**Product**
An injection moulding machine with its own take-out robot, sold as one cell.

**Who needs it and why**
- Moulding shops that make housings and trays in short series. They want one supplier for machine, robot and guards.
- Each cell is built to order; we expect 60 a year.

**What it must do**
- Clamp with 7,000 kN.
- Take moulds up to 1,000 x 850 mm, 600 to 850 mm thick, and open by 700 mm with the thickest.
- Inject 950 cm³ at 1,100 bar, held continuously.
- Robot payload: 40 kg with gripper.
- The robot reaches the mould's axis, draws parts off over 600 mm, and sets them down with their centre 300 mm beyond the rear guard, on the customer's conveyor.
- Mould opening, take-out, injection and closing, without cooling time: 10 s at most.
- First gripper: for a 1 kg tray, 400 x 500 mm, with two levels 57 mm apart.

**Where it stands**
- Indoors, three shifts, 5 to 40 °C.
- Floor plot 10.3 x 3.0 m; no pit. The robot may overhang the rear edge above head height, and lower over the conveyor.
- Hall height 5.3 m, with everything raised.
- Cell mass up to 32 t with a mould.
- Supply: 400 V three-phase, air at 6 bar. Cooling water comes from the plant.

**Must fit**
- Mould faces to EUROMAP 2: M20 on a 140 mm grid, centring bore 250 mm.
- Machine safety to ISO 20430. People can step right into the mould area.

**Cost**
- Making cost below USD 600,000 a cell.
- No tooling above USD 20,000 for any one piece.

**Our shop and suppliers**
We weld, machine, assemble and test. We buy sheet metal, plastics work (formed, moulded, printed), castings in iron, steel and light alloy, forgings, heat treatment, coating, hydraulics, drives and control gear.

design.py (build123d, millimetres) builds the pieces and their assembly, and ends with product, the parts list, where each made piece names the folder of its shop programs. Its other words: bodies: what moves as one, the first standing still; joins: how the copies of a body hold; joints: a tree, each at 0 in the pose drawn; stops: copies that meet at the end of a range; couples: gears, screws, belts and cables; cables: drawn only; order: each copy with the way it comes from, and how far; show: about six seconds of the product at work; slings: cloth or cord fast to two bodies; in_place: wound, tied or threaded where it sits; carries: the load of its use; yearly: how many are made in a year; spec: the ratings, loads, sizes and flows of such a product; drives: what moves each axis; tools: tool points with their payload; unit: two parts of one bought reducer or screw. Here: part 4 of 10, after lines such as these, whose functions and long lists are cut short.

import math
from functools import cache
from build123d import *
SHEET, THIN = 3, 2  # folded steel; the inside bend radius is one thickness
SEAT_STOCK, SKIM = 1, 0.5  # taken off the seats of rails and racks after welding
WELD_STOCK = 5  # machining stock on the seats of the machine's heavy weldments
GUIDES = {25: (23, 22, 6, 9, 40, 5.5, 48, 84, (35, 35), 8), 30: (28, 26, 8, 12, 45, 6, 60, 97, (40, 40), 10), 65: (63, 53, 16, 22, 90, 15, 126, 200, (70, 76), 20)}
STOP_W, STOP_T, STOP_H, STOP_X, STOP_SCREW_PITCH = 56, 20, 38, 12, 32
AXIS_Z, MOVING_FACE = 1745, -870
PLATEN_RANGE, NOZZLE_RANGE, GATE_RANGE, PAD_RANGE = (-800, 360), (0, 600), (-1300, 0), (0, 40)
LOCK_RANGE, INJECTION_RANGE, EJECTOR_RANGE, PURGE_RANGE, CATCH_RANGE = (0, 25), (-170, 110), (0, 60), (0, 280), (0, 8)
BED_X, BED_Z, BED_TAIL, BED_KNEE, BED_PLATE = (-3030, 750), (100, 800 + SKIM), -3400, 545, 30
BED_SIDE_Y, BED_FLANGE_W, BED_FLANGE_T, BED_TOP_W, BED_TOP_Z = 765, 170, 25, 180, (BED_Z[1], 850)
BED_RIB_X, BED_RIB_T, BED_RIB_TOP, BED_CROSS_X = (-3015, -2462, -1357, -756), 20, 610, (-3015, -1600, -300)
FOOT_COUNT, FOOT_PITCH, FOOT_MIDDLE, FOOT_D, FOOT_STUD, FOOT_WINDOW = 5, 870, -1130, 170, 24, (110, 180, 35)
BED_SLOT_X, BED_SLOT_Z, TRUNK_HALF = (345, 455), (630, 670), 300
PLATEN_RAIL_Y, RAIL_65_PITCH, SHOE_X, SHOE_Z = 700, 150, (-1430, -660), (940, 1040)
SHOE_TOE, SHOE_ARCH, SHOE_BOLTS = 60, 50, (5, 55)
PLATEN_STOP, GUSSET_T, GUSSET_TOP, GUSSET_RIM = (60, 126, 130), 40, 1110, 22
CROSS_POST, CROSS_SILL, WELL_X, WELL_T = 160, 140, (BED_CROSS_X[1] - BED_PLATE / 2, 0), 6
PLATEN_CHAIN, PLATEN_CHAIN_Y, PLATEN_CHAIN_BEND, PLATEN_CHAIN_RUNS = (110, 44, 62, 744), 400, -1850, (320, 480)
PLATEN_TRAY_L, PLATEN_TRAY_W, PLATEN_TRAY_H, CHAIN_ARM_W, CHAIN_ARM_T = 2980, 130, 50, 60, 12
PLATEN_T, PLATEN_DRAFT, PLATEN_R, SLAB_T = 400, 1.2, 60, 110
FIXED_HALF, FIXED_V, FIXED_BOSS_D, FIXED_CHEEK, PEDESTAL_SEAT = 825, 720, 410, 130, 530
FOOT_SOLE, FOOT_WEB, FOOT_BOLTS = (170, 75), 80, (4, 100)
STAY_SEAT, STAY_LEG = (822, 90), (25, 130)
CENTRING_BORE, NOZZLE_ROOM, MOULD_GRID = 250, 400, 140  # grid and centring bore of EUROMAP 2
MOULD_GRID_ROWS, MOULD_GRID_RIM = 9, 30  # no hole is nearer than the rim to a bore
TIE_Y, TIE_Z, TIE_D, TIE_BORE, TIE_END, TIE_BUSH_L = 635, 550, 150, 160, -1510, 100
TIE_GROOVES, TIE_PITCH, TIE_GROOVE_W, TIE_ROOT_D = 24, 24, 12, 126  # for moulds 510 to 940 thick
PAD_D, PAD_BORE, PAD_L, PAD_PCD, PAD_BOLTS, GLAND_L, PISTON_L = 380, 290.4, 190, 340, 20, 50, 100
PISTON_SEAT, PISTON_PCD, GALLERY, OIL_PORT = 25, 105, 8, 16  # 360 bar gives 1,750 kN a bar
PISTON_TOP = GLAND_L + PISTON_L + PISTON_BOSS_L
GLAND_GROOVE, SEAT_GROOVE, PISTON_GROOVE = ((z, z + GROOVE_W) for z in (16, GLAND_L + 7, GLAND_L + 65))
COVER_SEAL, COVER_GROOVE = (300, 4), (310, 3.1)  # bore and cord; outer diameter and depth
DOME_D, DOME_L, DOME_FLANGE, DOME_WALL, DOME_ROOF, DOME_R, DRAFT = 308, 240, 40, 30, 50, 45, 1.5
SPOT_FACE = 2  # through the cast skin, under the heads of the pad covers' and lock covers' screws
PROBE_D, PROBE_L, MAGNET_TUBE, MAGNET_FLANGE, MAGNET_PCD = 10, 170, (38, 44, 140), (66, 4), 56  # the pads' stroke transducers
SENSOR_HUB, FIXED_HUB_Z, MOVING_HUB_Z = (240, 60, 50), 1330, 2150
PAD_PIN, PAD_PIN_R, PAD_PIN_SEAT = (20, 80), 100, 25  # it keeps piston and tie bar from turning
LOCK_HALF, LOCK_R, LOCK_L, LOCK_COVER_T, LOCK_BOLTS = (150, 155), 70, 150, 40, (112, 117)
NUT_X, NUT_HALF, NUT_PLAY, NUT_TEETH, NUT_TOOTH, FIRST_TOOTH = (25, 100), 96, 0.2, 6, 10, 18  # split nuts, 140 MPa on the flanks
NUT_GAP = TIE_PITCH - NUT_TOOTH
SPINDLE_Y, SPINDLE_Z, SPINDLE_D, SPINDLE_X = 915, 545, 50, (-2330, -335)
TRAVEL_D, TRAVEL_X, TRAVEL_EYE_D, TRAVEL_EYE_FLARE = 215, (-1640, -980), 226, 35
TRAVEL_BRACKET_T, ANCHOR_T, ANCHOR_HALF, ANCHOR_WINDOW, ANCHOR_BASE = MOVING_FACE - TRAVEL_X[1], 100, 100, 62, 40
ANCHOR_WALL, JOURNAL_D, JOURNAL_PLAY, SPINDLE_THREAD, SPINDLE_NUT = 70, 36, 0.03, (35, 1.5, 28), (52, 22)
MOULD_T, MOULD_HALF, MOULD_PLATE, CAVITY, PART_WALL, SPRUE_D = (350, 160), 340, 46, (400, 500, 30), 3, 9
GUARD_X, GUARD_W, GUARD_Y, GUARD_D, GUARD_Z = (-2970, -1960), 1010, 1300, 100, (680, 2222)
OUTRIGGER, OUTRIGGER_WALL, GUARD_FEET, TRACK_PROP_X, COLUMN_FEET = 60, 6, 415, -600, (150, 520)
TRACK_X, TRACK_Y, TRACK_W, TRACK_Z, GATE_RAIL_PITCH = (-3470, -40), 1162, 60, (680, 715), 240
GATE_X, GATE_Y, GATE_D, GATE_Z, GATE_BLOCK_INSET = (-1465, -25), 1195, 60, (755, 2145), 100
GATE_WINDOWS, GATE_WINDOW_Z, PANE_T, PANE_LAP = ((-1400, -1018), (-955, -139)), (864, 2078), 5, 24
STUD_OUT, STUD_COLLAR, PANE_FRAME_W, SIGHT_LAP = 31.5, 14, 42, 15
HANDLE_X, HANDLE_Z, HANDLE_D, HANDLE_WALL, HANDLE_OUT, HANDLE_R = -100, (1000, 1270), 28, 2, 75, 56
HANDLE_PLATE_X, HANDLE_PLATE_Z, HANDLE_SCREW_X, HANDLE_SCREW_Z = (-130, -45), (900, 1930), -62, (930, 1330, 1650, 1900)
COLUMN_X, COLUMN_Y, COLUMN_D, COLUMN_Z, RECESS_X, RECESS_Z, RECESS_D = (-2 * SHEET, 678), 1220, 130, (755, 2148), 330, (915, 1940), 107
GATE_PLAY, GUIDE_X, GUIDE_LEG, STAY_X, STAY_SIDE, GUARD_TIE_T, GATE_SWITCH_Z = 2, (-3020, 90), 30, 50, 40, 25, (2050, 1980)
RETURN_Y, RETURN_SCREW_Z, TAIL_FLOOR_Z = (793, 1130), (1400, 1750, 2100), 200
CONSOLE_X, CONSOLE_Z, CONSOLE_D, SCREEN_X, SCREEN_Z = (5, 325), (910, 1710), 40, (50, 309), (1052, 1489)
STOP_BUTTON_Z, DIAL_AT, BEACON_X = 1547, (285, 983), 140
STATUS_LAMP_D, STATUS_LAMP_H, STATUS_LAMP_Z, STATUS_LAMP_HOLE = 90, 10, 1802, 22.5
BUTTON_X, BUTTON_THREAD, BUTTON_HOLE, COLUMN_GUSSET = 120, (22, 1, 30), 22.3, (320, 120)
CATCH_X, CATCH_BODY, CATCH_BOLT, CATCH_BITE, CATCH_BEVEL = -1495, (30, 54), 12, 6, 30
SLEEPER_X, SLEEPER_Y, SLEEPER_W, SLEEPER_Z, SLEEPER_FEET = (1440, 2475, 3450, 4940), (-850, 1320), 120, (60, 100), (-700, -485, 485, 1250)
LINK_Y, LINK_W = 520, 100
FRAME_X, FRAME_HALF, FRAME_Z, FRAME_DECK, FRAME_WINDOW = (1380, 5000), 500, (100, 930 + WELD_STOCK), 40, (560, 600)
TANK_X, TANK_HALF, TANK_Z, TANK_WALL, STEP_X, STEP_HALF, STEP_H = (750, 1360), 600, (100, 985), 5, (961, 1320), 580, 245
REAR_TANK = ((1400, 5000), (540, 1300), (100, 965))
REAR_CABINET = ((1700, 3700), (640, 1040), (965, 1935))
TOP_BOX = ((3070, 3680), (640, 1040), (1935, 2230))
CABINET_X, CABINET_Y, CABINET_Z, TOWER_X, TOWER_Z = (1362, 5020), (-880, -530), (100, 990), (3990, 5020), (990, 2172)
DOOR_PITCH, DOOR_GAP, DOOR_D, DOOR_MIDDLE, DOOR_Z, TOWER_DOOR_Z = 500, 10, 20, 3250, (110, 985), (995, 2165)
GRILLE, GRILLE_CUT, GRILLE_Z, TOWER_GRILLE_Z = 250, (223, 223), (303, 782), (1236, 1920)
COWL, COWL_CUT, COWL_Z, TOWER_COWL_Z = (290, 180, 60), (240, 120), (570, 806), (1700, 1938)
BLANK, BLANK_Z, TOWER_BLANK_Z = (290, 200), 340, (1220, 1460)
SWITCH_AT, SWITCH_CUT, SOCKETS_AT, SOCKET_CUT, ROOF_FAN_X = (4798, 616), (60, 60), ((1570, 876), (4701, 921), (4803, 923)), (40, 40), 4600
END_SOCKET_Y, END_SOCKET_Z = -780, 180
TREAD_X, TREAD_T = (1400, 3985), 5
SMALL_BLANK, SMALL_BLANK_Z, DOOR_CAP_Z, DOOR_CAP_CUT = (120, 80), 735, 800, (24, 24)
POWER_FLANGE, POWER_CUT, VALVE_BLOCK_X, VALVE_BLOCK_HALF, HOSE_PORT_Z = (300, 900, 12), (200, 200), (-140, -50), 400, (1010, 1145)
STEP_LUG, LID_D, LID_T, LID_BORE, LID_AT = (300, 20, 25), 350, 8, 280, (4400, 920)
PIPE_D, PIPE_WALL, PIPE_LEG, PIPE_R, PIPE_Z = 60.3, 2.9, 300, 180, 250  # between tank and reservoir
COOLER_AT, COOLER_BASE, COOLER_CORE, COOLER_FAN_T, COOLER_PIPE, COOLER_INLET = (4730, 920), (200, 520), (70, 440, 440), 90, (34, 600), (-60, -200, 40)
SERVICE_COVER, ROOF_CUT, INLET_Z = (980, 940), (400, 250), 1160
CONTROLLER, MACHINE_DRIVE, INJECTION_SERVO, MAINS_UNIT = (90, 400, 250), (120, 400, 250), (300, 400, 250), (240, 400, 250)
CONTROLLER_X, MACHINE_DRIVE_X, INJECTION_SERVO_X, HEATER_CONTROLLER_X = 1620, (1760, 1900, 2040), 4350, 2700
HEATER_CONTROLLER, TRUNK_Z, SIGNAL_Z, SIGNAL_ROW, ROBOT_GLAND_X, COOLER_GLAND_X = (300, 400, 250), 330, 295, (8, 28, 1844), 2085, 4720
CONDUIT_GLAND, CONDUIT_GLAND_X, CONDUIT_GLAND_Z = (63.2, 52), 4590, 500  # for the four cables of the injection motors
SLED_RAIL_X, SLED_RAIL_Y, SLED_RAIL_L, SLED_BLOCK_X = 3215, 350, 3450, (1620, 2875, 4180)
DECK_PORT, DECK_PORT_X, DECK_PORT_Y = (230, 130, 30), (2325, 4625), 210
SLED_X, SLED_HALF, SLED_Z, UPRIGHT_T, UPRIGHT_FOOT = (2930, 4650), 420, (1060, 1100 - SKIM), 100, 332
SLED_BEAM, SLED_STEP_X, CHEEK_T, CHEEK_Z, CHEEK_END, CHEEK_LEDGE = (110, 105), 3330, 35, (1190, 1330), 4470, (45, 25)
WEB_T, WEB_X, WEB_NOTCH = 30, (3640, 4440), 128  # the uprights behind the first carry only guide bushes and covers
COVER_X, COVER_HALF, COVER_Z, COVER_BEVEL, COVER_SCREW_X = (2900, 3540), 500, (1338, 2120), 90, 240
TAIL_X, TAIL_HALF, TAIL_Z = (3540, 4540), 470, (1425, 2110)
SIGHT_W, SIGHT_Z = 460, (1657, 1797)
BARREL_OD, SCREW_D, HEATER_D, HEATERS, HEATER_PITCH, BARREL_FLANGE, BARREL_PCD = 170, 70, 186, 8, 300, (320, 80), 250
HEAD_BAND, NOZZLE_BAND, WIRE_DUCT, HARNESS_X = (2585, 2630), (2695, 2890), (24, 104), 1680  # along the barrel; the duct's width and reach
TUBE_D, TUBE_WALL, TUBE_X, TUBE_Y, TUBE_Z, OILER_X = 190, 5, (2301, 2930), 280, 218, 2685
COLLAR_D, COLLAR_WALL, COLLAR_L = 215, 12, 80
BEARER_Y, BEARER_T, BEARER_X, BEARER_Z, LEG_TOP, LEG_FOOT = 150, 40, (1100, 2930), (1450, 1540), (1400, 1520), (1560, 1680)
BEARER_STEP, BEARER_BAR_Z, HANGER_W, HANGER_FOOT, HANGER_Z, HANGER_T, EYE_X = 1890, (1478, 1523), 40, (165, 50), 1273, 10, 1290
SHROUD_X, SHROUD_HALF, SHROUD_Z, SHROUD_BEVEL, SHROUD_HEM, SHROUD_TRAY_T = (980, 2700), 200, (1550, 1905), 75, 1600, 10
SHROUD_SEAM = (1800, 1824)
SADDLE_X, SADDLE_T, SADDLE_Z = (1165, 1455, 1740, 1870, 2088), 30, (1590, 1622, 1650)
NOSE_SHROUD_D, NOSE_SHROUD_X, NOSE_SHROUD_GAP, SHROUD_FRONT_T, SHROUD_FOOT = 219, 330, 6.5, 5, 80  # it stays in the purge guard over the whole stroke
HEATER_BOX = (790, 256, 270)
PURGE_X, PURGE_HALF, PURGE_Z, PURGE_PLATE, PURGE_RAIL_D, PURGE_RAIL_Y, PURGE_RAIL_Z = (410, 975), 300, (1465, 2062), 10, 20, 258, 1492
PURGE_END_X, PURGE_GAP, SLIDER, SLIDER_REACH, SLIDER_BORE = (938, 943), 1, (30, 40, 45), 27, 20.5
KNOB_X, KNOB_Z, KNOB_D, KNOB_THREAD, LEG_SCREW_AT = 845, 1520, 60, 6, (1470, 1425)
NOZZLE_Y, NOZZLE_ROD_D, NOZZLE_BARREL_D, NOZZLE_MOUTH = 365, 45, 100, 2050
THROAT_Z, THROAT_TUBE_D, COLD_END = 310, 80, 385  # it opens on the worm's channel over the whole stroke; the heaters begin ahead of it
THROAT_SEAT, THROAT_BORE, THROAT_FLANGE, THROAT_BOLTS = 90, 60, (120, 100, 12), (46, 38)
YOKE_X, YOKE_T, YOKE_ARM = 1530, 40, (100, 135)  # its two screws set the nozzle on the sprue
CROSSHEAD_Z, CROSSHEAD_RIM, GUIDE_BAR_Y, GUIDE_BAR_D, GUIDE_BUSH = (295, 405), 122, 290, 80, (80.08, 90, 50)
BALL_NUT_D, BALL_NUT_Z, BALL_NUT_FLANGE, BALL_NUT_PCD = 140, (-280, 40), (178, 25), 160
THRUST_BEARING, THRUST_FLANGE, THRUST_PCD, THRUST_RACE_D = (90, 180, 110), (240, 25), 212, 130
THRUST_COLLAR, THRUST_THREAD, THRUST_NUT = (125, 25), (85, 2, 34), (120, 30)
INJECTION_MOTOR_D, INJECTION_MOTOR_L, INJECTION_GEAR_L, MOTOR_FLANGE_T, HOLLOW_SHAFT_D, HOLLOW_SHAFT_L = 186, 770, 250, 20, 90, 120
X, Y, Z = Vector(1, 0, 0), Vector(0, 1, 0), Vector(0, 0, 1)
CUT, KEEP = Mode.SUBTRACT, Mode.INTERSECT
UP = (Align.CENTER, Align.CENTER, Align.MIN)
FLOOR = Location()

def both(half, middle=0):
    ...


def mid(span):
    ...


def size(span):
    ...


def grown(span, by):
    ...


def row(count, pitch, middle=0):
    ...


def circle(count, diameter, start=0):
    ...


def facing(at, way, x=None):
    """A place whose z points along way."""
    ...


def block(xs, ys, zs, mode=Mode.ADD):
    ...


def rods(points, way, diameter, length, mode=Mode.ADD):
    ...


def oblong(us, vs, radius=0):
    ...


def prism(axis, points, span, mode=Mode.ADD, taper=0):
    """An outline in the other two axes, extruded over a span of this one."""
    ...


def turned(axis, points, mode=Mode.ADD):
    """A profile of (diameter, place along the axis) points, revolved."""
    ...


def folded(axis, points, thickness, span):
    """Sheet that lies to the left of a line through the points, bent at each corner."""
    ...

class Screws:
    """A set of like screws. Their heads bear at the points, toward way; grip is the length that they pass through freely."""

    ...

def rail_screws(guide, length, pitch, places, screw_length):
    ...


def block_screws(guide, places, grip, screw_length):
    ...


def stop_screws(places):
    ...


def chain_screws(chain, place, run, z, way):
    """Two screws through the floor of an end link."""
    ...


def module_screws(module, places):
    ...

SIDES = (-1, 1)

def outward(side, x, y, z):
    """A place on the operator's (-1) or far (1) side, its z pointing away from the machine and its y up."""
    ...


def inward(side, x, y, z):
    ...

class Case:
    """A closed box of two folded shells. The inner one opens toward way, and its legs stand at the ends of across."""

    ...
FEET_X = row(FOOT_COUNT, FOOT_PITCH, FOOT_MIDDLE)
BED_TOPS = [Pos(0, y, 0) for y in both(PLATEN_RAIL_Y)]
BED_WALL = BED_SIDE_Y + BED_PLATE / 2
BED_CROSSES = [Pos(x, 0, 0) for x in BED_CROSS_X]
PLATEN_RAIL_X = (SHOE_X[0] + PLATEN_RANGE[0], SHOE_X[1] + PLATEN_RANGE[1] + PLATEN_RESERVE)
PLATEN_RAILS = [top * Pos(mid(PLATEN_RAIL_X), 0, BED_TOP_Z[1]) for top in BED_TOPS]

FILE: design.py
PLATEN_BLOCKS = [top * Pos(x, 0, BED_TOP_Z[1]) for top in BED_TOPS for x in grown(SHOE_X, -GUIDES[65][7] / 2)]
PLATEN_STOPS = [top * Pos(x, 0, BED_TOP_Z[1]) for top in BED_TOPS for x in grown(PLATEN_RAIL_X, PLATEN_STOP[0] / 2)]
PLATEN_TRAY = Pos(0, PLATEN_CHAIN_Y, BED_Z[0] + CROSS_SILL)
PLATEN_CHAIN_AT = PLATEN_TRAY * Pos(PLATEN_CHAIN_BEND, 0, SHEET + PLATEN_CHAIN[3] / 2)
CHAIN_ARM = PLATEN_CHAIN_AT * Pos(PLATEN_CHAIN_RUNS[1], 0, PLATEN_CHAIN[3] / 2)
WELL_FLOOR = Pos(mid(WELL_X), 0, BED_Z[1])
MOVING_BACK = MOVING_FACE - PLATEN_T
FIXED_PLATEN, MOVING_PLATEN = facing((0, 0, AXIS_Z), X), facing((MOVING_FACE, 0, AXIS_Z), -X, -Y)
CORNERS = [(u, v) for v in SIDES for u in SIDES]
TIES = [(y, z) for z in both(TIE_Z, AXIS_Z) for y in both(TIE_Y)]
PADS = [facing((PLATEN_T, y, z), X) for y, z in TIES]
OUTER_SEALS, INNER_SEALS, PISTON_SEALS = ([pad * Pos(0, 0, mid(groove)) for pad in PADS] for groove in (GLAND_GROOVE, SEAT_GROOVE, PISTON_GROOVE))
PAD_PINS = [pad * Pos(0, PAD_PIN_R, GLAND_L - PAD_PIN_SEAT) for pad in PADS]
TIE_BUSHES = [pad * Pos(0, 0, -PLATEN_T) for pad in PADS]
TIE_GROOVE_Z = [-2 * PLATEN_T - sum(MOULD_T) - FIRST_TOOTH - i * TIE_PITCH for i in range(TIE_GROOVES)]
OIL_ELBOWS = [pad * facing((0, -PAD_D / 2, z), -Y, X * -math.copysign(1, tie[0])) for z in (GLAND_L, PAD_L + DOME_FLANGE / 2) for pad, tie in zip(PADS, TIES)]
DOMES = [pad * Pos(0, 0, PAD_L) for pad in PADS]
PAD_SENSORS = [dome * Pos(0, 0, DOME_L) for dome in DOMES]
PAD_MAGNETS = [pad * Pos(0, 0, PISTON_TOP) for pad in PADS]
SENSOR_HUBS = [facing((PLATEN_T, 0, FIXED_HUB_Z), X, -Y), facing((MOVING_BACK, 0, MOVING_HUB_Z), -X, -Y)]
COVER_SEALS = [dome * Pos(0, 0, COVER_GROOVE[1] - COVER_SEAL[1] / 2) for dome in DOMES]
LOCKS = [facing((MOVING_BACK, y, z), -X, Z) for y, z in TIES]
HALF_NUTS = [lock * Rot(0, 0, turn) * Pos(LOCK_RANGE[1], 0, 0) for lock in LOCKS for turn in (0, 180)]
LOCK_WALL = LOCK_HALF[0] - NUT_X[1] - LOCK_RANGE[1]
LOCK_COVERS = [lock * Pos(0, 0, LOCK_L) for lock in LOCKS]
LOCK_CYLINDERS = [nut * facing((NUT_X[1] + LOCK_WALL, 0, LOCK_L / 2), X) for nut in HALF_NUTS]
NUT_GAPS = [both(NUT_GAP / 2, FIRST_TOOTH + (i - 0.5) * TIE_PITCH) for i in range(NUT_TEETH + 1)]
TRAVELS = [Pos(0, 0, AXIS_Z) * Rot(turn, 0, 0) * Pos(0, -SPINDLE_Y, SPINDLE_Z) for turn in (0, 180)]
JOURNAL_X = (SPINDLE_X[1], SPINDLE_X[1] + ANCHOR_WALL - 2)
SPINDLE_NUTS = [travel * facing((SPINDLE_X[1] + ANCHOR_WALL, 0, 0), X) for travel in TRAVELS]
EJECTOR = facing((MOVING_BACK, 0, AXIS_Z), -X)
MOULDS = [facing((MOVING_FACE, 0, AXIS_Z), X), facing((0, 0, AXIS_Z), -X, -Y)]

MOULD_PLAN = [(u, v) for u in row(MOULD_GRID_ROWS, MOULD_GRID) for v in row(MOULD_GRID_ROWS, MOULD_GRID)
              if min(math.hypot(u, v) - CENTRING_BORE / 2, math.hypot(abs(u) - TIE_Y, abs(v) - TIE_Z) - TIE_BORE / 2) > MOULD_GRID_RIM]

GUARD_FEET_X = (GUARD_X[0], GUARD_X[0] + GUARD_FEET, *both(GUARD_FEET, GUARD_X[1]))
OUTRIGGERS = [outward(side, x, BED_WALL, GUARD_Z[0] - OUTRIGGER / 2) for side in SIDES for x in GUARD_FEET_X]
BRACKETS = [outward(side, x, BED_WALL, top - OUTRIGGER / 2) for side in SIDES for x, top in ((TRACK_PROP_X, TRACK_Z[0]), *[(x, COLUMN_Z[0]) for x in COLUMN_FEET])]
COLUMN_GUSSETS = [outward(side, x, BED_WALL, COLUMN_Z[0] - OUTRIGGER) for side in SIDES for x in COLUMN_FEET]
GUARDS = [inward(side, x, GUARD_Y, mid(GUARD_Z)) for side in SIDES for x in GUARD_X]
OUTRIGGER_PLUGS = [place * Pos(0, 0, reach - BED_WALL) for places, reach in ((OUTRIGGERS, GUARD_Y - 10), (BRACKETS, GATE_Y)) for place in places]
GUARD_END = GUARD_X[0] - GUARD_W / 2
END_GUARDS = [facing((GUARD_END, side * GUARD_Y / 2, mid(GUARD_Z)), -X, Y * side) for side in SIDES]
TRACKS = [Pos(0, y, 0) for y in both(TRACK_Y)]
GUARD_FLOOR_Y = (BED_WALL, TRACK_Y - TRACK_W / 2)
GUARD_FLOORS = [Pos(GUARD_END / 2, y, GUARD_Z[0]) for y in both(mid(GUARD_FLOOR_Y))]
FLOOR_MATS, WELL_MAT_AT = [floor * Pos(0, 0, SHEET) for floor in GUARD_FLOORS], WELL_FLOOR * Pos(0, 0, WELL_T)
GATE_BLOCK_X = grown(GATE_X, -GATE_BLOCK_INSET)
GATE_RAIL_X = grown((GATE_BLOCK_X[0] + GATE_RANGE[0], GATE_BLOCK_X[1]), GUIDES[25][7] / 2)
GATE_RAILS = [track * Pos(mid(GATE_RAIL_X), 0, TRACK_Z[1]) for track in TRACKS]
GATE_BLOCKS = [track * Pos(x, 0, TRACK_Z[1]) for track in TRACKS for x in GATE_BLOCK_X]
GATE_STOPS = [track * facing((x, 0, TRACK_Z[1]), Z, Y) for track in TRACKS for x in grown(GATE_RAIL_X, STOP_T / 2)]
GATES = [inward(side, mid(GATE_X), GATE_Y, mid(GATE_Z)) for side in SIDES]
NARROW_PANES, WIDE_PANES = ([inward(side, mid(xs), GATE_Y - SHEET, mid(GATE_WINDOW_Z)) for side in SIDES] for xs in GATE_WINDOWS)
HANDLES = [outward(side, HANDLE_X, GATE_Y + SHEET, mid(HANDLE_Z)) for side in SIDES]
HANDLE_PLATES = [Pos(0, y, 0) for y in both(GATE_Y + SHEET / 2)]
PANE_FRAMES = [Pos(0, y, 0) for y in both(GATE_Y - 1.5 * SHEET - PANE_T)]
STUD_X = (GATE_WINDOWS[0][0] - STUD_OUT, *grown(GATE_WINDOWS[1], STUD_OUT))
STUD_Z = row(4, (size(GATE_WINDOW_Z) + 2 * STUD_OUT) / 3, mid(GATE_WINDOW_Z))
STUD_PLAN = [(x, z) for x in STUD_X for z in STUD_Z] + [(mid(xs), z) for xs in GATE_WINDOWS for z in STUD_Z[::3]]
PANE_STUDS = [inward(side, x, GATE_Y - SHEET, z) for side in SIDES for x, z in STUD_PLAN]
PANE_NUTS = [place * Pos(0, 0, PANE_T + SHEET) for place in PANE_STUDS]
COLUMNS = [inward(side, mid(COLUMN_X), COLUMN_Y, mid(COLUMN_Z)) for side in SIDES]
GATE_MIDDLE = GATE_Y - GATE_D / 2
GATE_GUIDES = [Pos(0, y, COLUMN_Z[1] + SHEET) for y in both(GATE_MIDDLE)]
CATCHES = [guide * Pos(CATCH_X, 0, 0) for guide in GATE_GUIDES]
GUARD_TIE_X = (GUARD_FEET_X[0], GUARD_FEET_X[-1])
GUARD_TIES = [Pos(x, 0, 0) * Rot(0, 0, 90 - 90 * side) for side in SIDES for x in GUARD_TIE_X]
STAYS = [Pos(STAY_X, 0, 0) * Rot(0, 0, 90 - 90 * side) for side in SIDES]
GATE_SWITCHES = [facing((COLUMN_X[0] + SHEET, y, z), X) for y in both(GATE_MIDDLE) for z in GATE_SWITCH_Z]
GATE_TAGS = [facing((GATE_X[1], y, z), X) for y in both(GATE_MIDDLE) for z in GATE_SWITCH_Z]
GATE_SWITCH_NUTS = [switch * Pos(0, 0, -SHEET) * Rot(180, 0, 0) for switch in GATE_SWITCHES]
RECESS = outward(-1, COLUMN_X[1], COLUMN_Y - SHEET - RECESS_D, mid(RECESS_Z))
CONSOLE = outward(-1, mid(CONSOLE_X), COLUMN_Y, mid(CONSOLE_Z))
FASCIA_X, FASCIA_Z = (COLUMN_X[0] + 2 * SHEET, RECESS_X), (CONSOLE_Z[1] + 2, RECESS_Z[1])
FASCIA = outward(-1, mid(FASCIA_X), COLUMN_Y, mid(FASCIA_Z))
STATUS_LAMP = outward(-1, mid(FASCIA_X), COLUMN_Y + THIN, STATUS_LAMP_Z)
BUTTON_V = STOP_BUTTON_Z - mid(CONSOLE_Z)
STOP_BUTTONS, RESET_BUTTONS = ([CONSOLE * Pos(u, BUTTON_V, CONSOLE_D), outward(1, mid(CONSOLE_X) + u, COLUMN_Y, STOP_BUTTON_Z)] for u in (0, -BUTTON_X))
REAR_BUTTONS = [STOP_BUTTONS[1], RESET_BUTTONS[1]]
BUTTON_NUTS = [button * facing((0, 0, -SHEET), -Z) for button in REAR_BUTTONS]
BEACON = Pos(BEACON_X, COLUMN_D / 2 - COLUMN_Y, COLUMN_Z[1])

SLEEPERS = [Pos(x, 0, 0) for x in SLEEPER_X]
SLEEPER_FEET_AT = [sleeper * Pos(0, y, 0) for sleeper in SLEEPERS for y in SLEEPER_FEET]
LINKS = [Pos(0, y, 0) for y in both(LINK_Y)]
FRAME_SIDES = [Pos(0, y, 0) for y in both(FRAME_HALF - BED_PLATE / 2)]
FRAME_CROSSES = [Pos(x, 0, mid(FRAME_Z)) for x in row(3, (size(FRAME_X) - BED_PLATE) / 2, mid(FRAME_X))]
TANK = Case(TANK_X, both(TANK_HALF), TANK_Z, X, Z, TANK_WALL)
STEP = facing((mid(STEP_X), 0, TANK_Z[1] + STEP_H), -Z)
POWER_UNIT = Pos(mid(STEP_X), 0, TANK_Z[1])
STEP_LUGS = [POWER_UNIT * Rot(0, 0, turn) * Pos(0, STEP_LUG[1] / 2 + SHEET - STEP_HALF, 0) for turn in (0, 180)]
RESERVOIR_LID = Pos(*LID_AT, REAR_TANK[2][1])
COOLER = Pos(*COOLER_AT, REAR_TANK[2][1])
PIPE = Pos(REAR_TANK[0][0] - PIPE_LEG, TANK_HALF, PIPE_Z)
PIPE_ENDS = [PIPE * facing((0, 0, 0), Y), PIPE * facing((PIPE_LEG, PIPE_LEG, 0), -X)]
DRAIN_PLUGS = [facing((x, y, TANK_Z[0]), -Z) for x, y in ((mid(TANK_X), VALVE_BLOCK_HALF), LID_AT)]
SERVICE_X = row(2, SERVICE_COVER[0] + DOOR_GAP, mid(REAR_CABINET[0]))
SERVICE_COVERS = [facing((x, y, mid(REAR_CABINET[2])), Y * side) for side, y in zip(SIDES, REAR_CABINET[1]) for x in SERVICE_X]
REAR_GRILLES = [facing((REAR_CABINET[0][0], mid(REAR_CABINET[1]), INLET_Z), -X, -Y), outward(1, mid(TOP_BOX[0]), TOP_BOX[1][1], mid(TOP_BOX[2]))]
RESERVOIR = Case(*REAR_TANK, -Y, Z, TANK_WALL)
DRIVE_CABINET = Case(*REAR_CABINET, -Y, Z, SHEET)
ROOF_BOX = Case(*TOP_BOX, Z, X, SHEET)
CABINET = Case(CABINET_X, CABINET_Y, CABINET_Z, -Y, Z, SHEET)
TOWER = Case(TOWER_X, CABINET_Y, TOWER_Z, -Y, Z, SHEET)
DOOR_X, DOOR_Y = row(7, DOOR_PITCH, DOOR_MIDDLE), DOOR_D - CABINET_Y[0]
DOOR_PLAN = [(x, DOOR_Z, hand) for x, hand in zip(DOOR_X, (-1, 1, 1, 1, -1, 1, 1))] + [(x, TOWER_DOOR_Z, hand) for x, hand in zip(DOOR_X[-2:], (-1, 1))]  # hand: the hinges' side
DOORS = [inward(-1, x, DOOR_Y, mid(zs)) for x, zs, _ in DOOR_PLAN]
DOOR_SCREWS = [outward(-1, x - hand * (DOOR_PITCH / 2 - 65), DOOR_Y, z) for x, zs, hand in DOOR_PLAN for z in grown(zs, -55)]
DOOR_NUTS = [place * Pos(0, 0, -DOOR_D - SHEET) * Rot(180, 0, 0) for place in DOOR_SCREWS]
HINGES = [outward(-1, x + hand * (DOOR_PITCH - DOOR_GAP) / 2, DOOR_Y, z) * Rot(0, 0, 90 - 90 * hand) for x, zs, hand in DOOR_PLAN for z in grown(zs, -110)]
FAN_DOORS = (0, 1, 5)
CABINET_FANS = [outward(-1, DOOR_X[i], DOOR_Y, GRILLE_Z[0]) for i in FAN_DOORS]  # 690 m3/h hold the cabinet 14 K over the hall at the drives' rating
GRILLES = [outward(-1, DOOR_X[i], DOOR_Y, GRILLE_Z[1]) for i in FAN_DOORS] + [outward(-1, DOOR_X[5], DOOR_Y, z) for z in TOWER_GRILLE_Z]
COWLS = [outward(-1, DOOR_X[i], DOOR_Y, z) for i, zs in ((4, COWL_Z), (6, TOWER_COWL_Z)) for z in zs]
BLANKS = [outward(-1, DOOR_X[i], DOOR_Y, z) for i, zs in ((4, (BLANK_Z,)), (6, TOWER_BLANK_Z)) for z in zs]
MAIN_SWITCH = outward(-1, SWITCH_AT[0], DOOR_Y, SWITCH_AT[1])
SOCKETS = [outward(-1, x, DOOR_Y, z) for x, z in SOCKETS_AT]
END_SOCKET = facing((CABINET_X[1], END_SOCKET_Y, END_SOCKET_Z), X)
ROOF_FAN, TOWER_FLUE = Pos(ROOF_FAN_X, mid(CABINET_Y), TOWER_Z[1]), Pos(mid(TOWER_X), mid(CABINET_Y), TOWER_Z[0])
CONTROLLER_AT, *MACHINE_DRIVES, INJECTION_SERVO_AT, HEATER_CONTROLLER_AT, MAINS_UNIT_AT = (
    facing((x, CABINET_Y[1] - SHEET, SWITCH_AT[1]), -Y) for x in (CONTROLLER_X, *MACHINE_DRIVE_X, INJECTION_SERVO_X, HEATER_CONTROLLER_X, SWITCH_AT[0]))
SIGNAL_GLANDS, POWER_GLANDS, HEAVY_GLANDS = ([facing((x, CABINET_Y[1], z), Y) for x in xs] for xs, z in (
    ((*row(*SIGNAL_ROW), COOLER_GLAND_X), SIGNAL_Z), ((*MACHINE_DRIVE_X, ROBOT_GLAND_X), TRUNK_Z), ((HEATER_CONTROLLER_X, INJECTION_SERVO_X), TRUNK_Z)))
CONDUIT_GLAND_AT = facing((CONDUIT_GLAND_X, CABINET_Y[1], CONDUIT_GLAND_Z), Y)
SMALL_BLANK_AT, DOOR_CAP = outward(-1, SWITCH_AT[0], DOOR_Y, SMALL_BLANK_Z), outward(-1, SOCKETS_AT[0][0], DOOR_Y, DOOR_CAP_Z)

DECK_TOP = FRAME_Z[1] + FRAME_DECK - WELD_STOCK
DECK_SEATS = [both(GUIDES[65][0] / 2 + 3, y) for y in both(SLED_RAIL_Y)]
DECK_PORTS = [Pos(x, DECK_PORT_Y, DECK_TOP + WELD_STOCK) for x in DECK_PORT_X]
SLED_RAILS = [Pos(SLED_RAIL_X, y, DECK_TOP) for y in both(SLED_RAIL_Y)]
SLED_BLOCKS = [Pos(x, y, DECK_TOP) for x in SLED_BLOCK_X for y in both(SLED_RAIL_Y)]
FRONT_UPRIGHT, MIDDLE_UPRIGHT = (Pos(x, 0, 0) for x in both(COVER_SCREW_X, mid(COVER_X)))
REAR_UPRIGHTS = [Pos(x, 0, 0) for x in WEB_X]
SLED_FEET = [Pos(x, 0, 0) for x in SLED_BLOCK_X[::2]]
COVERS, TAILS = ([Pos(mid(xs), 0, 0) * Rot(0, 0, turn) for turn in (0, 180)] for xs in (COVER_X, TAIL_X))
SHROUDS, SADDLES = [Pos(0, y, 0) for y in both(SHROUD_HALF - THIN / 2)], [Pos(x, 0, 0) for x in SADDLE_X]
EYE_BOLTS = [Pos(EYE_X, y, SHROUD_Z[0]) for y in both(BEARER_Y)]
SIGHTS = [outward(side, mid(COVER_X), COVER_HALF, mid(SIGHT_Z)) for side in SIDES]
BARREL = facing((SLED_X[0] + SKIM, 0, AXIS_Z), -X, -Y)
FEED_THROAT = BARREL * facing((0, THROAT_SEAT, THROAT_Z), Y)
HARNESS_PORT = Pos(HARNESS_X, 0, SHROUD_Z[0])
YOKE_SCREWS = [Pos(YOKE_X, 0, AXIS_Z) * Rot(turn, 0, 0) * Pos(0, 0, BARREL_OD / 2 + 70) for turn in both(135)]
YOKE_NUTS = [Pos(YOKE_X, 0, AXIS_Z) * Rot(turn, 0, 0) * Pos(0, 0, YOKE_ARM[1]) for turn in both(135)]
INJECTION = facing((SLED_X[1], 0, AXIS_Z), X)
TUBES = [Pos(0, y, z) * Rot(turn, 0, 0) for y, turn in zip(both(TUBE_Y), (0, -90)) for z in both(TUBE_Z, AXIS_Z)]
COLLARS = [Pos(0, y, z) * Rot(turn, 0, 0) for y, turn in zip(both(TUBE_Y), (90, -90)) for z in both(TUBE_Z, AXIS_Z)]
OILERS = [tube * Pos(OILER_X, 0, TUBE_D / 2) for tube in TUBES]
DRIVE_AXIS, BALL_SCREWS = facing((SLED_X[0], 0, AXIS_Z), X), [tube * facing((SLED_X[0], 0, 0), X) for tube in TUBES]
SCREW_JOURNAL = grown((CROSSHEAD_Z[1] + THRUST_FLANGE[1] - THRUST_BEARING[2], CROSSHEAD_Z[1] + THRUST_FLANGE[1]), 1)
RAM_JOURNAL = grown((CROSSHEAD_Z[0] - THRUST_FLANGE[1], CROSSHEAD_Z[0] - THRUST_FLANGE[1] + THRUST_BEARING[2]), 1)
THRUST_BEARINGS = [place * Pos(0, 0, CROSSHEAD_Z[1]) for place in BALL_SCREWS] + [DRIVE_AXIS * facing((0, 0, CROSSHEAD_Z[0]), -Z)]
THRUST_NUTS = [place * Pos(0, 0, SCREW_JOURNAL[1]) for place in BALL_SCREWS] + [DRIVE_AXIS * Pos(0, 0, RAM_JOURNAL[1])]
INJECTION_MOTORS = [bearing * Pos(0, 0, THRUST_FLANGE[1]) for bearing in THRUST_BEARINGS[:4]]
HOLLOW_SHAFT_Z = THRUST_THREAD[2] + 6
HOLLOW_SHAFTS = [motor * Pos(0, 0, HOLLOW_SHAFT_Z) for motor in INJECTION_MOTORS]
GUIDE_BARS = [DRIVE_AXIS * Pos(u, 0, 0) for u in both(GUIDE_BAR_Y)]
GUIDE_BUSHES = [web * facing((-WEB_T / 2, y, AXIS_Z), X) for web in (MIDDLE_UPRIGHT, *REAR_UPRIGHTS) for y in both(GUIDE_BAR_Y)]
CHEEKS = [Pos(0, y, 0) for y in both(UPRIGHT_FOOT + CHEEK_T / 2)]
CHEEK_LEDGES = [Pos(0, y, 0) for y in both(UPRIGHT_FOOT + CHEEK_T + CHEEK_LEDGE[0] / 2)]
BEARERS = [Pos(0, y, 0) for y in both(BEARER_Y)]
HEATER_BOX_AT = facing((BEARER_X[0] + HEATER_BOX[0] / 2, 0, BEARER_Z[1]), -Z)
SLIDER_SEATS = [facing((0, PURGE_RAIL_Y, PURGE_Z[1] - SHEET), -Z), facing((0, SHEET - PURGE_HALF, PURGE_RAIL_Z), Y)]
PURGE_RAILS = [seat * facing((PURGE_X[0], 0, SLIDER_REACH), X) for seat in SLIDER_SEATS]
SLIDER_X = [x - SLIDER[0] / 2 for x in (PURGE_END_X[0] - PURGE_RANGE[1], PURGE_X[1])]
SLIDERS = [seat * Pos(x, 0, 0) for x in SLIDER_X for seat in SLIDER_SEATS]
PURGE_SWITCH, PURGE_TAG = (facing((SLIDER_X[0], y, PURGE_RAILS[0].position.Z), Y) for y in (PURGE_HALF, PURGE_RAIL_Y + SLIDER[1] / 2))
PURGE_KNOB = facing((KNOB_X, -PURGE_HALF, KNOB_Z), -Y)
NOZZLE_CYLINDERS = [Pos(0, y, AXIS_Z) for y in both(NOZZLE_Y)]


def square(half, z):
    return [(u, v, z) for u in both(half) for v in both(half)]


def ring_of(count, diameter, z, start=0):
    return [(u, v, z) for u, v in circle(count, diameter, start)]


PLATEN_RAIL_SCREWS = rail_screws(65, size(PLATEN_RAIL_X), RAIL_65_PITCH, PLATEN_RAILS, 55)
SHOE_SCREWS = block_screws(65, PLATEN_BLOCKS, SHOE_TOE, 75)
ARCH_SCREWS = Screws(20, 80, size(SHOE_Z) - SHOE_ARCH, -Z, [(x, 0, SHOE_Z[0] + SHOE_ARCH) for x in row(*SHOE_BOLTS, mid(SHOE_X))], BED_TOPS)
PLATEN_STOP_SCREWS = Screws(16, 160, PLATEN_STOP[2], Z, [(0, y, PLATEN_STOP[2]) for y in both(35)], PLATEN_STOPS)
PLATEN_FOOT_SCREWS = Screws(20, 90, size(BED_TOP_Z), -Z, [(x, 0, BED_TOP_Z[0]) for x in row(*FOOT_BOLTS, PLATEN_T / 2)], BED_TOPS)
ANCHOR_SCREWS = Screws(20, 70, ANCHOR_BASE, -X, [(-ANCHOR_BASE, 0, z) for z in both(35)], TRAVELS)
STAY_FOOT_SCREWS = Screws(10, 40, STAY_LEG[0], Y, [(0, STAY_SEAT[0] + STAY_LEG[0], z) for z in both(20, COLUMN_Z[1] - STAY_LEG[1] + 35)], STAYS)
PAD_SCREWS = Screws(16, 260, PAD_L + DOME_FLANGE - SPOT_FACE, Z, ring_of(PAD_BOLTS, PAD_PCD, DOME_FLANGE - SPOT_FACE, 180 / PAD_BOLTS), DOMES)  # 560 MPa with the piston on the cover
PISTON_SCREWS = Screws(24, 150, PISTON_TOP - GLAND_L - PISTON_SEAT, Z, [(0, 0, PISTON_TOP), *ring_of(8, PISTON_PCD, PISTON_TOP)], PADS)
LOCK_SCREWS = Screws(16, 220, LOCK_L + LOCK_COVER_T - SPOT_FACE, Z, [(u, v, LOCK_L + LOCK_COVER_T - SPOT_FACE) for u in both(LOCK_BOLTS[0]) for v in both(LOCK_BOLTS[1])], LOCKS)
TRAVEL_SCREWS = Screws(16, 130, TRAVEL_BRACKET_T, X, [(TRAVEL_X[1] + TRAVEL_BRACKET_T, y, z) for y in both(65) for z in both(65)], TRAVELS)
EJECTOR_SCREWS = Screws(16, 75, 40, Z, square(160, 40), [EJECTOR])
MOULD_SCREWS = Screws(20, 80, MOULD_PLATE, Z, [(u, v, MOULD_PLATE) for u in both(3 * MOULD_GRID) for v in row(5, MOULD_GRID)], MOULDS)  # 270 MPa when a mould sticks
MOULD_HOLES = Screws(MOULD_SCREWS.d, MOULD_SCREWS.length, MOULD_PLATE, Z, [(u, v, MOULD_PLATE) for u, v in MOULD_PLAN], MOULDS)
MAGNET_SCREWS = Screws(4, 12, MAGNET_FLANGE[1], Z, ring_of(3, MAGNET_PCD, MAGNET_FLANGE[1]), PAD_MAGNETS)
FIXED_HUB_SCREWS, MOVING_HUB_SCREWS = (module_screws(SENSOR_HUB, [hub]) for hub in SENSOR_HUBS)
PLATEN_CHAIN_SCREWS = chain_screws(PLATEN_CHAIN, PLATEN_CHAIN_AT, PLATEN_CHAIN_RUNS[0], -PLATEN_CHAIN[3] / 2, 1)
CHAIN_ARM_SCREWS = chain_screws(PLATEN_CHAIN, PLATEN_CHAIN_AT, PLATEN_CHAIN_RUNS[1], PLATEN_CHAIN[3] / 2, -1)
CATCH_SCREWS = Screws(5, 8, 4, Z, [(x, 0, 4) for x in both(CATCH_BODY[0] / 2 + 9)], CATCHES)
GUARD_SCREWS = Screws(6, 10, THIN, Z, [(x, y, GUARD_Z[0] + THIN) for y in both(GUARD_Y - GUARD_D / 2) for x in GUARD_FEET_X])
GUARD_TIE_SCREWS = Screws(6, 10, THIN, Z, [(0, GUARD_Y - GUARD_D / 2, GUARD_Z[1])], GUARD_TIES, "ISO7380")
STAY_SCREWS = Screws(8, 16, 2 * SHEET, Z, [(STAY_X, 0, 0)], GATE_GUIDES, "ISO7380")
SEAM_SCREWS = Screws(8, 16, 2 * THIN, -X, [(x - THIN, y, z) for x in (GUARD_END, mid(GUARD_X)) for y in both(GUARD_Y - GUARD_D / 2) for z in grown(GUARD_Z, -200)])
END_SEAM_SCREWS = Screws(8, 16, 2 * THIN, -Y, [(GUARD_END - 22, -THIN, z) for z in grown(GUARD_Z, -200)])
SEAM_NUTS = [place * Pos(0, 0, -SEAM_SCREWS.grip) * Rot(180, 0, 0) for place in SEAM_SCREWS.places + END_SEAM_SCREWS.places]
GATE_RAIL_SCREWS = rail_screws(25, size(GATE_RAIL_X), GATE_RAIL_PITCH, GATE_RAILS, 25)
GATE_STOP_SCREWS = stop_screws(GATE_STOPS)
GATE_SCREWS, REAR_GATE_SCREWS = (block_screws(25, blocks, SHEET, 10) for blocks in (GATE_BLOCKS[:2], GATE_BLOCKS[2:]))
COLUMN_SCREWS = Screws(6, 10, SHEET, Z, [(x, y, COLUMN_Z[0] + SHEET) for y in both(COLUMN_Y - COLUMN_D + 10) for x in COLUMN_FEET])

CONSOLE_SCREWS = Screws(6, 12, SHEET, -Z, [(u, v, -SHEET) for u in both(100) for v in both(300)], [CONSOLE])
RETURN_SCREWS = Screws(6, 12, SHEET, -X, [(-SHEET, y, z) for y in both(mid((RETURN_Y[0], FIXED_HALF))) for z in RETURN_SCREW_Z], kind="ISO7380")
TAIL_FLOOR_SCREWS = Screws(6, 12, SHEET, -X, [(BED_X[0] - SHEET, y, z) for y in both(660) for z in grown((TAIL_FLOOR_Z, GUARD_Z[0]), -60)], kind="ISO7380")
HANDLE_SCREWS, REAR_HANDLE_SCREWS = (Screws(5, 8, SHEET, Y * side, [(HANDLE_SCREW_X, side * (GATE_Y + SHEET), z) for z in HANDLE_SCREW_Z], kind="ISO7380") for side in SIDES)
POWER_UNIT_SCREWS = Screws(8, 20, POWER_FLANGE[2], Z, [(x, y, POWER_FLANGE[2]) for x in both(POWER_FLANGE[0] / 2 - 20) for y in both(POWER_FLANGE[1] / 2 - 20)], [POWER_UNIT])
STEP_SCREWS = Screws(5, 12, SHEET, -Y, [(x, -STEP_LUG[1] / 2 - SHEET, STEP_LUG[2] / 2) for x in both(110)], STEP_LUGS, "ISO7380")
RESERVOIR_SCREWS = Screws(8, 16, LID_T, Z, ring_of(6, LID_D - 30, LID_T), [RESERVOIR_LID])
COOLER_SCREWS = Screws(8, 16, LID_T, Z, [(x, y, LID_T) for x in both(COOLER_BASE[0] / 2 - 20) for y in both(COOLER_BASE[1] / 2 - 20)], [COOLER])
SERVICE_SCREWS = Screws(5, 8, THIN, Z, [(u, v, THIN) for u in both(SERVICE_COVER[0] / 2 - 25) for v in both(SERVICE_COVER[1] / 2 - 25)], SERVICE_COVERS, "ISO7380")
MODULE_SCREWS = module_screws(MACHINE_DRIVE, [CONTROLLER_AT, *MACHINE_DRIVES, INJECTION_SERVO_AT, HEATER_CONTROLLER_AT, MAINS_UNIT_AT])
LINK_SCREWS = Screws(20, 60, BED_PLATE, -X, [(BED_X[1] - BED_PLATE, 0, mid(SLEEPER_Z))], LINKS)
END_PANEL_SCREWS = Screws(6, 12, THIN, X, [(BED_PLATE / 2 + THIN, y, z) for y in both(FRAME_WINDOW[0] / 2 + 20) for z in both(FRAME_WINDOW[1] / 2 + 20)], FRAME_CROSSES[2:], "ISO7380")
CABINET_SCREWS = Screws(10, 25, SHEET, Z, [(0, -640, CABINET_Z[0] + SHEET)], SLEEPERS)
TREAD_SCREWS = Screws(6, 12, TREAD_T, Z, [(x, mid(CABINET_Y), CABINET_Z[1] + TREAD_T) for x in row(3, 1200, mid(TREAD_X))], kind="ISO7380")
SLED_RAIL_SCREWS = rail_screws(65, SLED_RAIL_L, RAIL_65_PITCH, SLED_RAILS, 55)
SLED_SCREWS = block_screws(65, SLED_BLOCKS[:2] + SLED_BLOCKS[4:], size(SLED_Z), 55)
SLED_BEAM_SCREWS = block_screws(65, SLED_BLOCKS[2:4], SLED_BEAM[1] - SKIM, 120)
COVER_SCREWS = Screws(8, 20, SHEET, -Y, [(x, -COVER_HALF, z) for x in both(COVER_SCREW_X) for z in grown(COVER_Z, -140)], COVERS, "ISO7380")
TAIL_SCREWS = Screws(8, 20, SHEET, -Y, [(x, -TAIL_HALF, z) for x in both(size(WEB_X) / 2) for z in grown(TAIL_Z, -140)], TAILS, "ISO7380")
BARREL_SCREWS = Screws(20, 120, BARREL_FLANGE[1], Z, ring_of(12, BARREL_PCD, BARREL_FLANGE[1], -75), [BARREL])
THROAT_SCREWS = Screws(10, 25, THROAT_FLANGE[2], Z, [(u, v, THROAT_FLANGE[2]) for u in both(THROAT_BOLTS[0]) for v in both(THROAT_BOLTS[1])], [FEED_THROAT])
LEG_SCREWS = Screws(16, 30, 0, Z, [(0, 0, 0)], [outward(side, LEG_SCREW_AT[0], BEARER_Y + BEARER_T / 2, LEG_SCREW_AT[1]) for side in SIDES])  # leg and bearer are one plate
INJECTION_SCREWS = Screws(20, 70, 40, Z, [(u, 0, 40) for u in both(GUIDE_BAR_Y)], [INJECTION])
BALL_NUT_SCREWS = Screws(10, 40, BALL_NUT_FLANGE[1], -Z, ring_of(8, BALL_NUT_PCD, -BALL_NUT_FLANGE[1], 22.5), BALL_SCREWS)
THRUST_SCREWS = Screws(10, 40, 14, Z, ring_of(4, THRUST_PCD, 14), THRUST_BEARINGS)
INJECTION_MOTOR_SCREWS = Screws(10, 40, MOTOR_FLANGE_T, Z, ring_of(4, THRUST_PCD, MOTOR_FLANGE_T, 45), INJECTION_MOTORS)
TUBE_SCREWS = Screws(8, 20, 20 - (COLLAR_D - TUBE_D) / 2, Z, [(TUBE_X[1] - COLLAR_L + 20, 0, TUBE_D / 2 + 20)], [tube * Rot(turn, 0, 0) for tube in COLLARS for turn in both(30)], "ISO7380")  # their tips bear on the tubes
HEATER_BOX_SCREWS = Screws(8, 20, SHROUD_TRAY_T, -Z, [(x, 0, -SHROUD_TRAY_T) for x in both(300)], [HEATER_BOX_AT])
SHROUD_SCREWS = Screws(6, 10, THIN, Z, [(0, 0, 0)], [outward(side, x, SHROUD_HALF, SADDLE_Z[1]) for side in SIDES for x in SADDLE_X])
SHROUD_LID_SCREWS = Screws(4, 8, THIN, Z, [(x, 0, THIN) for x in row(12, 150)], [outward(side, mid(SHROUD_X), SHROUD_HALF, mid(SHROUD_SEAM)) for side in SIDES], "ISO7380")
SHROUD_FRONT_SCREWS = Screws(6, 12, SHROUD_FRONT_T, Z, [(SHROUD_X[0] + x, y, SHROUD_Z[0] + SHROUD_FRONT_T) for x in (30, SHROUD_FOOT - 15) for y in both(BEARER_Y)])
SLIDER_SCREWS = Screws(5, 8, SHEET, -Z, [(0, y, -SHEET) for y in both(12)], SLIDERS, "ISO7380")
PURGE_SCREWS = Screws(10, 25, PURGE_PLATE, X, [(PURGE_X[0], y, z) for y in both(PURGE_HALF - 50) for z in grown(PURGE_Z, -50)])
ROD_SCREWS = Screws(16, 50, 25, X, [(PLATEN_T + 25, 0, z) for z in both(50)], NOZZLE_CYLINDERS)
CYLINDER_SCREWS = Screws(16, 50, 25, -X, [(SLED_X[0] - 25, 0, z) for z in both(75)], NOZZLE_CYLINDERS)


# ---------------------------------------------------------------- clamp bed and platens

@cache
def make_bed_side():
    width, height, arch = FOOT_WINDOW
    windows = [corner for x in FEET_X for corner in ((x - width / 2, BED_Z[0]), (x - width / 2, BED_Z[0] + height, arch), (x + width / 2, BED_Z[0] + height, arch), (x + width / 2, BED_Z[0]))]
    with BuildPart() as side:
        prism("Y", [(BED_X[0], BED_Z[0]), *windows, (BED_X[1], BED_Z[0]), (BED_X[1], BED_Z[1]), (BED_TAIL, BED_Z[1]), (BED_TAIL, BED_Z[1] - 10), (BED_X[0], BED_KNEE, 20)], both(BED_PLATE / 2))
        prism("Y", oblong(BED_SLOT_X, BED_SLOT_Z, 12), both(BED_PLATE / 2), CUT)
    return side.part


@cache
def make_bed_flange():
    with BuildPart() as flange:
        block(BED_X, both(BED_FLANGE_W / 2), (BED_Z[0] - BED_FLANGE_T, BED_Z[0]))
        rods([(x, 0, BED_Z[0]) for x in FEET_X], -Z, FOOT_STUD, BED_FLANGE_T, CUT)
    return flange.part


@cache
def make_bed_top():
    with BuildPart() as top:
        block((BED_TAIL, BED_X[1]), both(BED_TOP_W / 2), BED_TOP_Z)
        for screws in (PLATEN_RAIL_SCREWS, PLATEN_STOP_SCREWS):
            screws.tap(BED_TOPS[0], size(BED_TOP_Z))
        PLATEN_FOOT_SCREWS.clear(BED_TOPS[0])
    return top.part


@cache
def make_bed_rib():
    with BuildPart() as rib:
        block(both(BED_RIB_T / 2), (BED_Z[0], BED_RIB_TOP), (0, (BED_FLANGE_W - BED_PLATE) / 2))
    return rib.part


@cache
def make_bed_cross():
    half = BED_SIDE_Y - BED_PLATE / 2
    with BuildPart() as cross:
        block(both(BED_PLATE / 2), both(half), BED_Z)
        prism("X", oblong(both(half - CROSS_POST), grown(BED_Z, -CROSS_SILL), 80), both(BED_PLATE / 2), CUT)
        TAIL_FLOOR_SCREWS.tap(BED_CROSSES[0], BED_PLATE)
    return cross.part


def make_bed_end():
    half, inner = BED_SIDE_Y - BED_PLATE / 2, BED_SIDE_Y - BED_FLANGE_W / 2 - 10
    right = [(TRUNK_HALF, BED_Z[0] + 5, 10), (TRUNK_HALF, SLEEPER_Z[0]), (inner, SLEEPER_Z[0]), (inner, BED_Z[0]), (half, BED_Z[0]), (half, BED_Z[1])]
    with BuildPart() as end:
        prism("X", right + [(-y, *rest) for y, *rest in right[::-1]], (BED_X[1] - BED_PLATE, BED_X[1]))
        LINK_SCREWS.clear(FLOOR)
    return end.part


def make_well_floor():
    return make_flat(size(WELL_X), 2 * PLATEN_RAIL_Y - BED_TOP_W, WELL_T)


def make_platen_tray():
    near, far = both(PLATEN_TRAY_W / 2)
    with BuildPart() as trough:  # it lies in the windows of the cross plates
        folded("X", [(near, PLATEN_TRAY_H), (near, 0), (far, 0), (far, PLATEN_TRAY_H)], SHEET, (BED_CROSS_X[0], BED_CROSS_X[0] + PLATEN_TRAY_L))
        PLATEN_CHAIN_SCREWS.clinch(PLATEN_TRAY)
    return trough.part


def make_chain_arm():
    with BuildPart() as arm:
        block((-CHAIN_ARM_W, 0), (-PLATEN_CHAIN[0] / 2, PLATEN_RAIL_Y - GUIDES[65][6] / 2 - PLATEN_CHAIN_Y), (0, CHAIN_ARM_T))
        CHAIN_ARM_SCREWS.tap(CHAIN_ARM, CHAIN_ARM_T)
    return arm.part


@cache
def make_foot(seat, top):
    with BuildPart() as foot:
        turned("Z", [(0, 0), (FOOT_D, 0), (FOOT_D, 26), (FOOT_D - 20, 34), (60, 40), (FOOT_STUD, 40), (FOOT_STUD, top), (0, top)])
        prism("Z", circle(6, 53), (40, seat))
    return foot.part


@cache
def make_nut(d, flats, height):
    with BuildPart() as nut:
        prism("Z", circle(6, flats / math.cos(math.pi / 6)), (0, height))
        Hole(d / 2)
    return nut.part


@cache
def make_platen_stop():
    with BuildPart() as stop:
        Box(*PLATEN_STOP, align=UP)
        PLATEN_STOP_SCREWS.clear(PLATEN_STOPS[0])
    return stop.part


@cache
def make_shoe():
    (heel, toe), (sole, top), (left, right) = SHOE_X, SHOE_Z, grown(SHOE_X, -GUIDES[65][7] + 15)
    arch, instep = sole + SHOE_ARCH, sole + SHOE_TOE
    with BuildPart() as shoe:  # a bridge on two guide blocks
        prism("Y", [(heel, sole), (left, sole), (left + 10, arch, 35), (right - 10, arch, 35), (right, sole), (toe, sole), (toe, instep), (MOVING_FACE, instep), (MOVING_FACE, top),
                    (MOVING_BACK + 35, top), (MOVING_BACK, instep, 10), (heel, instep)], both(GUIDES[65][6] / 2))
        for screws in (SHOE_SCREWS, ARCH_SCREWS):
            screws.clear(BED_TOPS[0])
    return shoe.part


@cache
def make_gusset():
    toe, low, rim = SHOE_X[1] - 5, SHOE_Z[0] + SHOE_TOE, GUSSET_RIM
    with BuildPart() as gusset:
        prism("Y", [(MOVING_FACE, low + 6), (MOVING_FACE + 6, low), (toe, low), (toe, low + rim, 10), (MOVING_FACE + rim, GUSSET_TOP, 20), (MOVING_FACE, GUSSET_TOP)], both(GUSSET_T / 2))
        prism("Y", [(MOVING_FACE + rim, low + rim, 10), (toe - 2 * rim, low + rim, 10), (MOVING_FACE + rim, GUSSET_TOP - rim, 10)], both(GUSSET_T / 2), CUT)
    return gusset.part


def drafted(points, span):
    prism("Z", points, span, taper=PLATEN_DRAFT)


def frustum(foot, top, span, radius, mode=Mode.ADD):
    """A block between two centred rectangles with these half sizes, rounded along its slanted edges."""
    with BuildPart(mode=Mode.PRIVATE) as body:
        for axis, low, high, how in zip("YX", foot, top, (Mode.ADD, KEEP)):
            prism(axis, [(-low, span[0]), (low, span[0]), (high, span[1]), (-high, span[1])], both(AXIS_Z), how)
        fillet(body.edges().group_by(Axis.Z)[1], radius)
    add(body.part, mode=mode)


def drafted_boss(points, diameter, span):
    with Locations(*[(u, v, span[0]) for u, v in points]):
        Cone(diameter / 2, diameter / 2 - size(span) * math.tan(math.radians(PLATEN_DRAFT)), size(span), align=UP)


def flipped(points, across, up=1):
    return [(across * u, up * v, *radius) for u, v, *radius in points][::across * up]


def face_and_bore():
    block(both(AXIS_Z), both(AXIS_Z), (0, PLATEN_T), Mode.INTERSECT)
    rods([(u * TIE_Y, v * TIE_Z, 0) for u, v in CORNERS], Z, TIE_BORE, PLATEN_T, CUT)
    rods([(0, 0, 0)], Z, CENTRING_BORE, PLATEN_T, CUT)
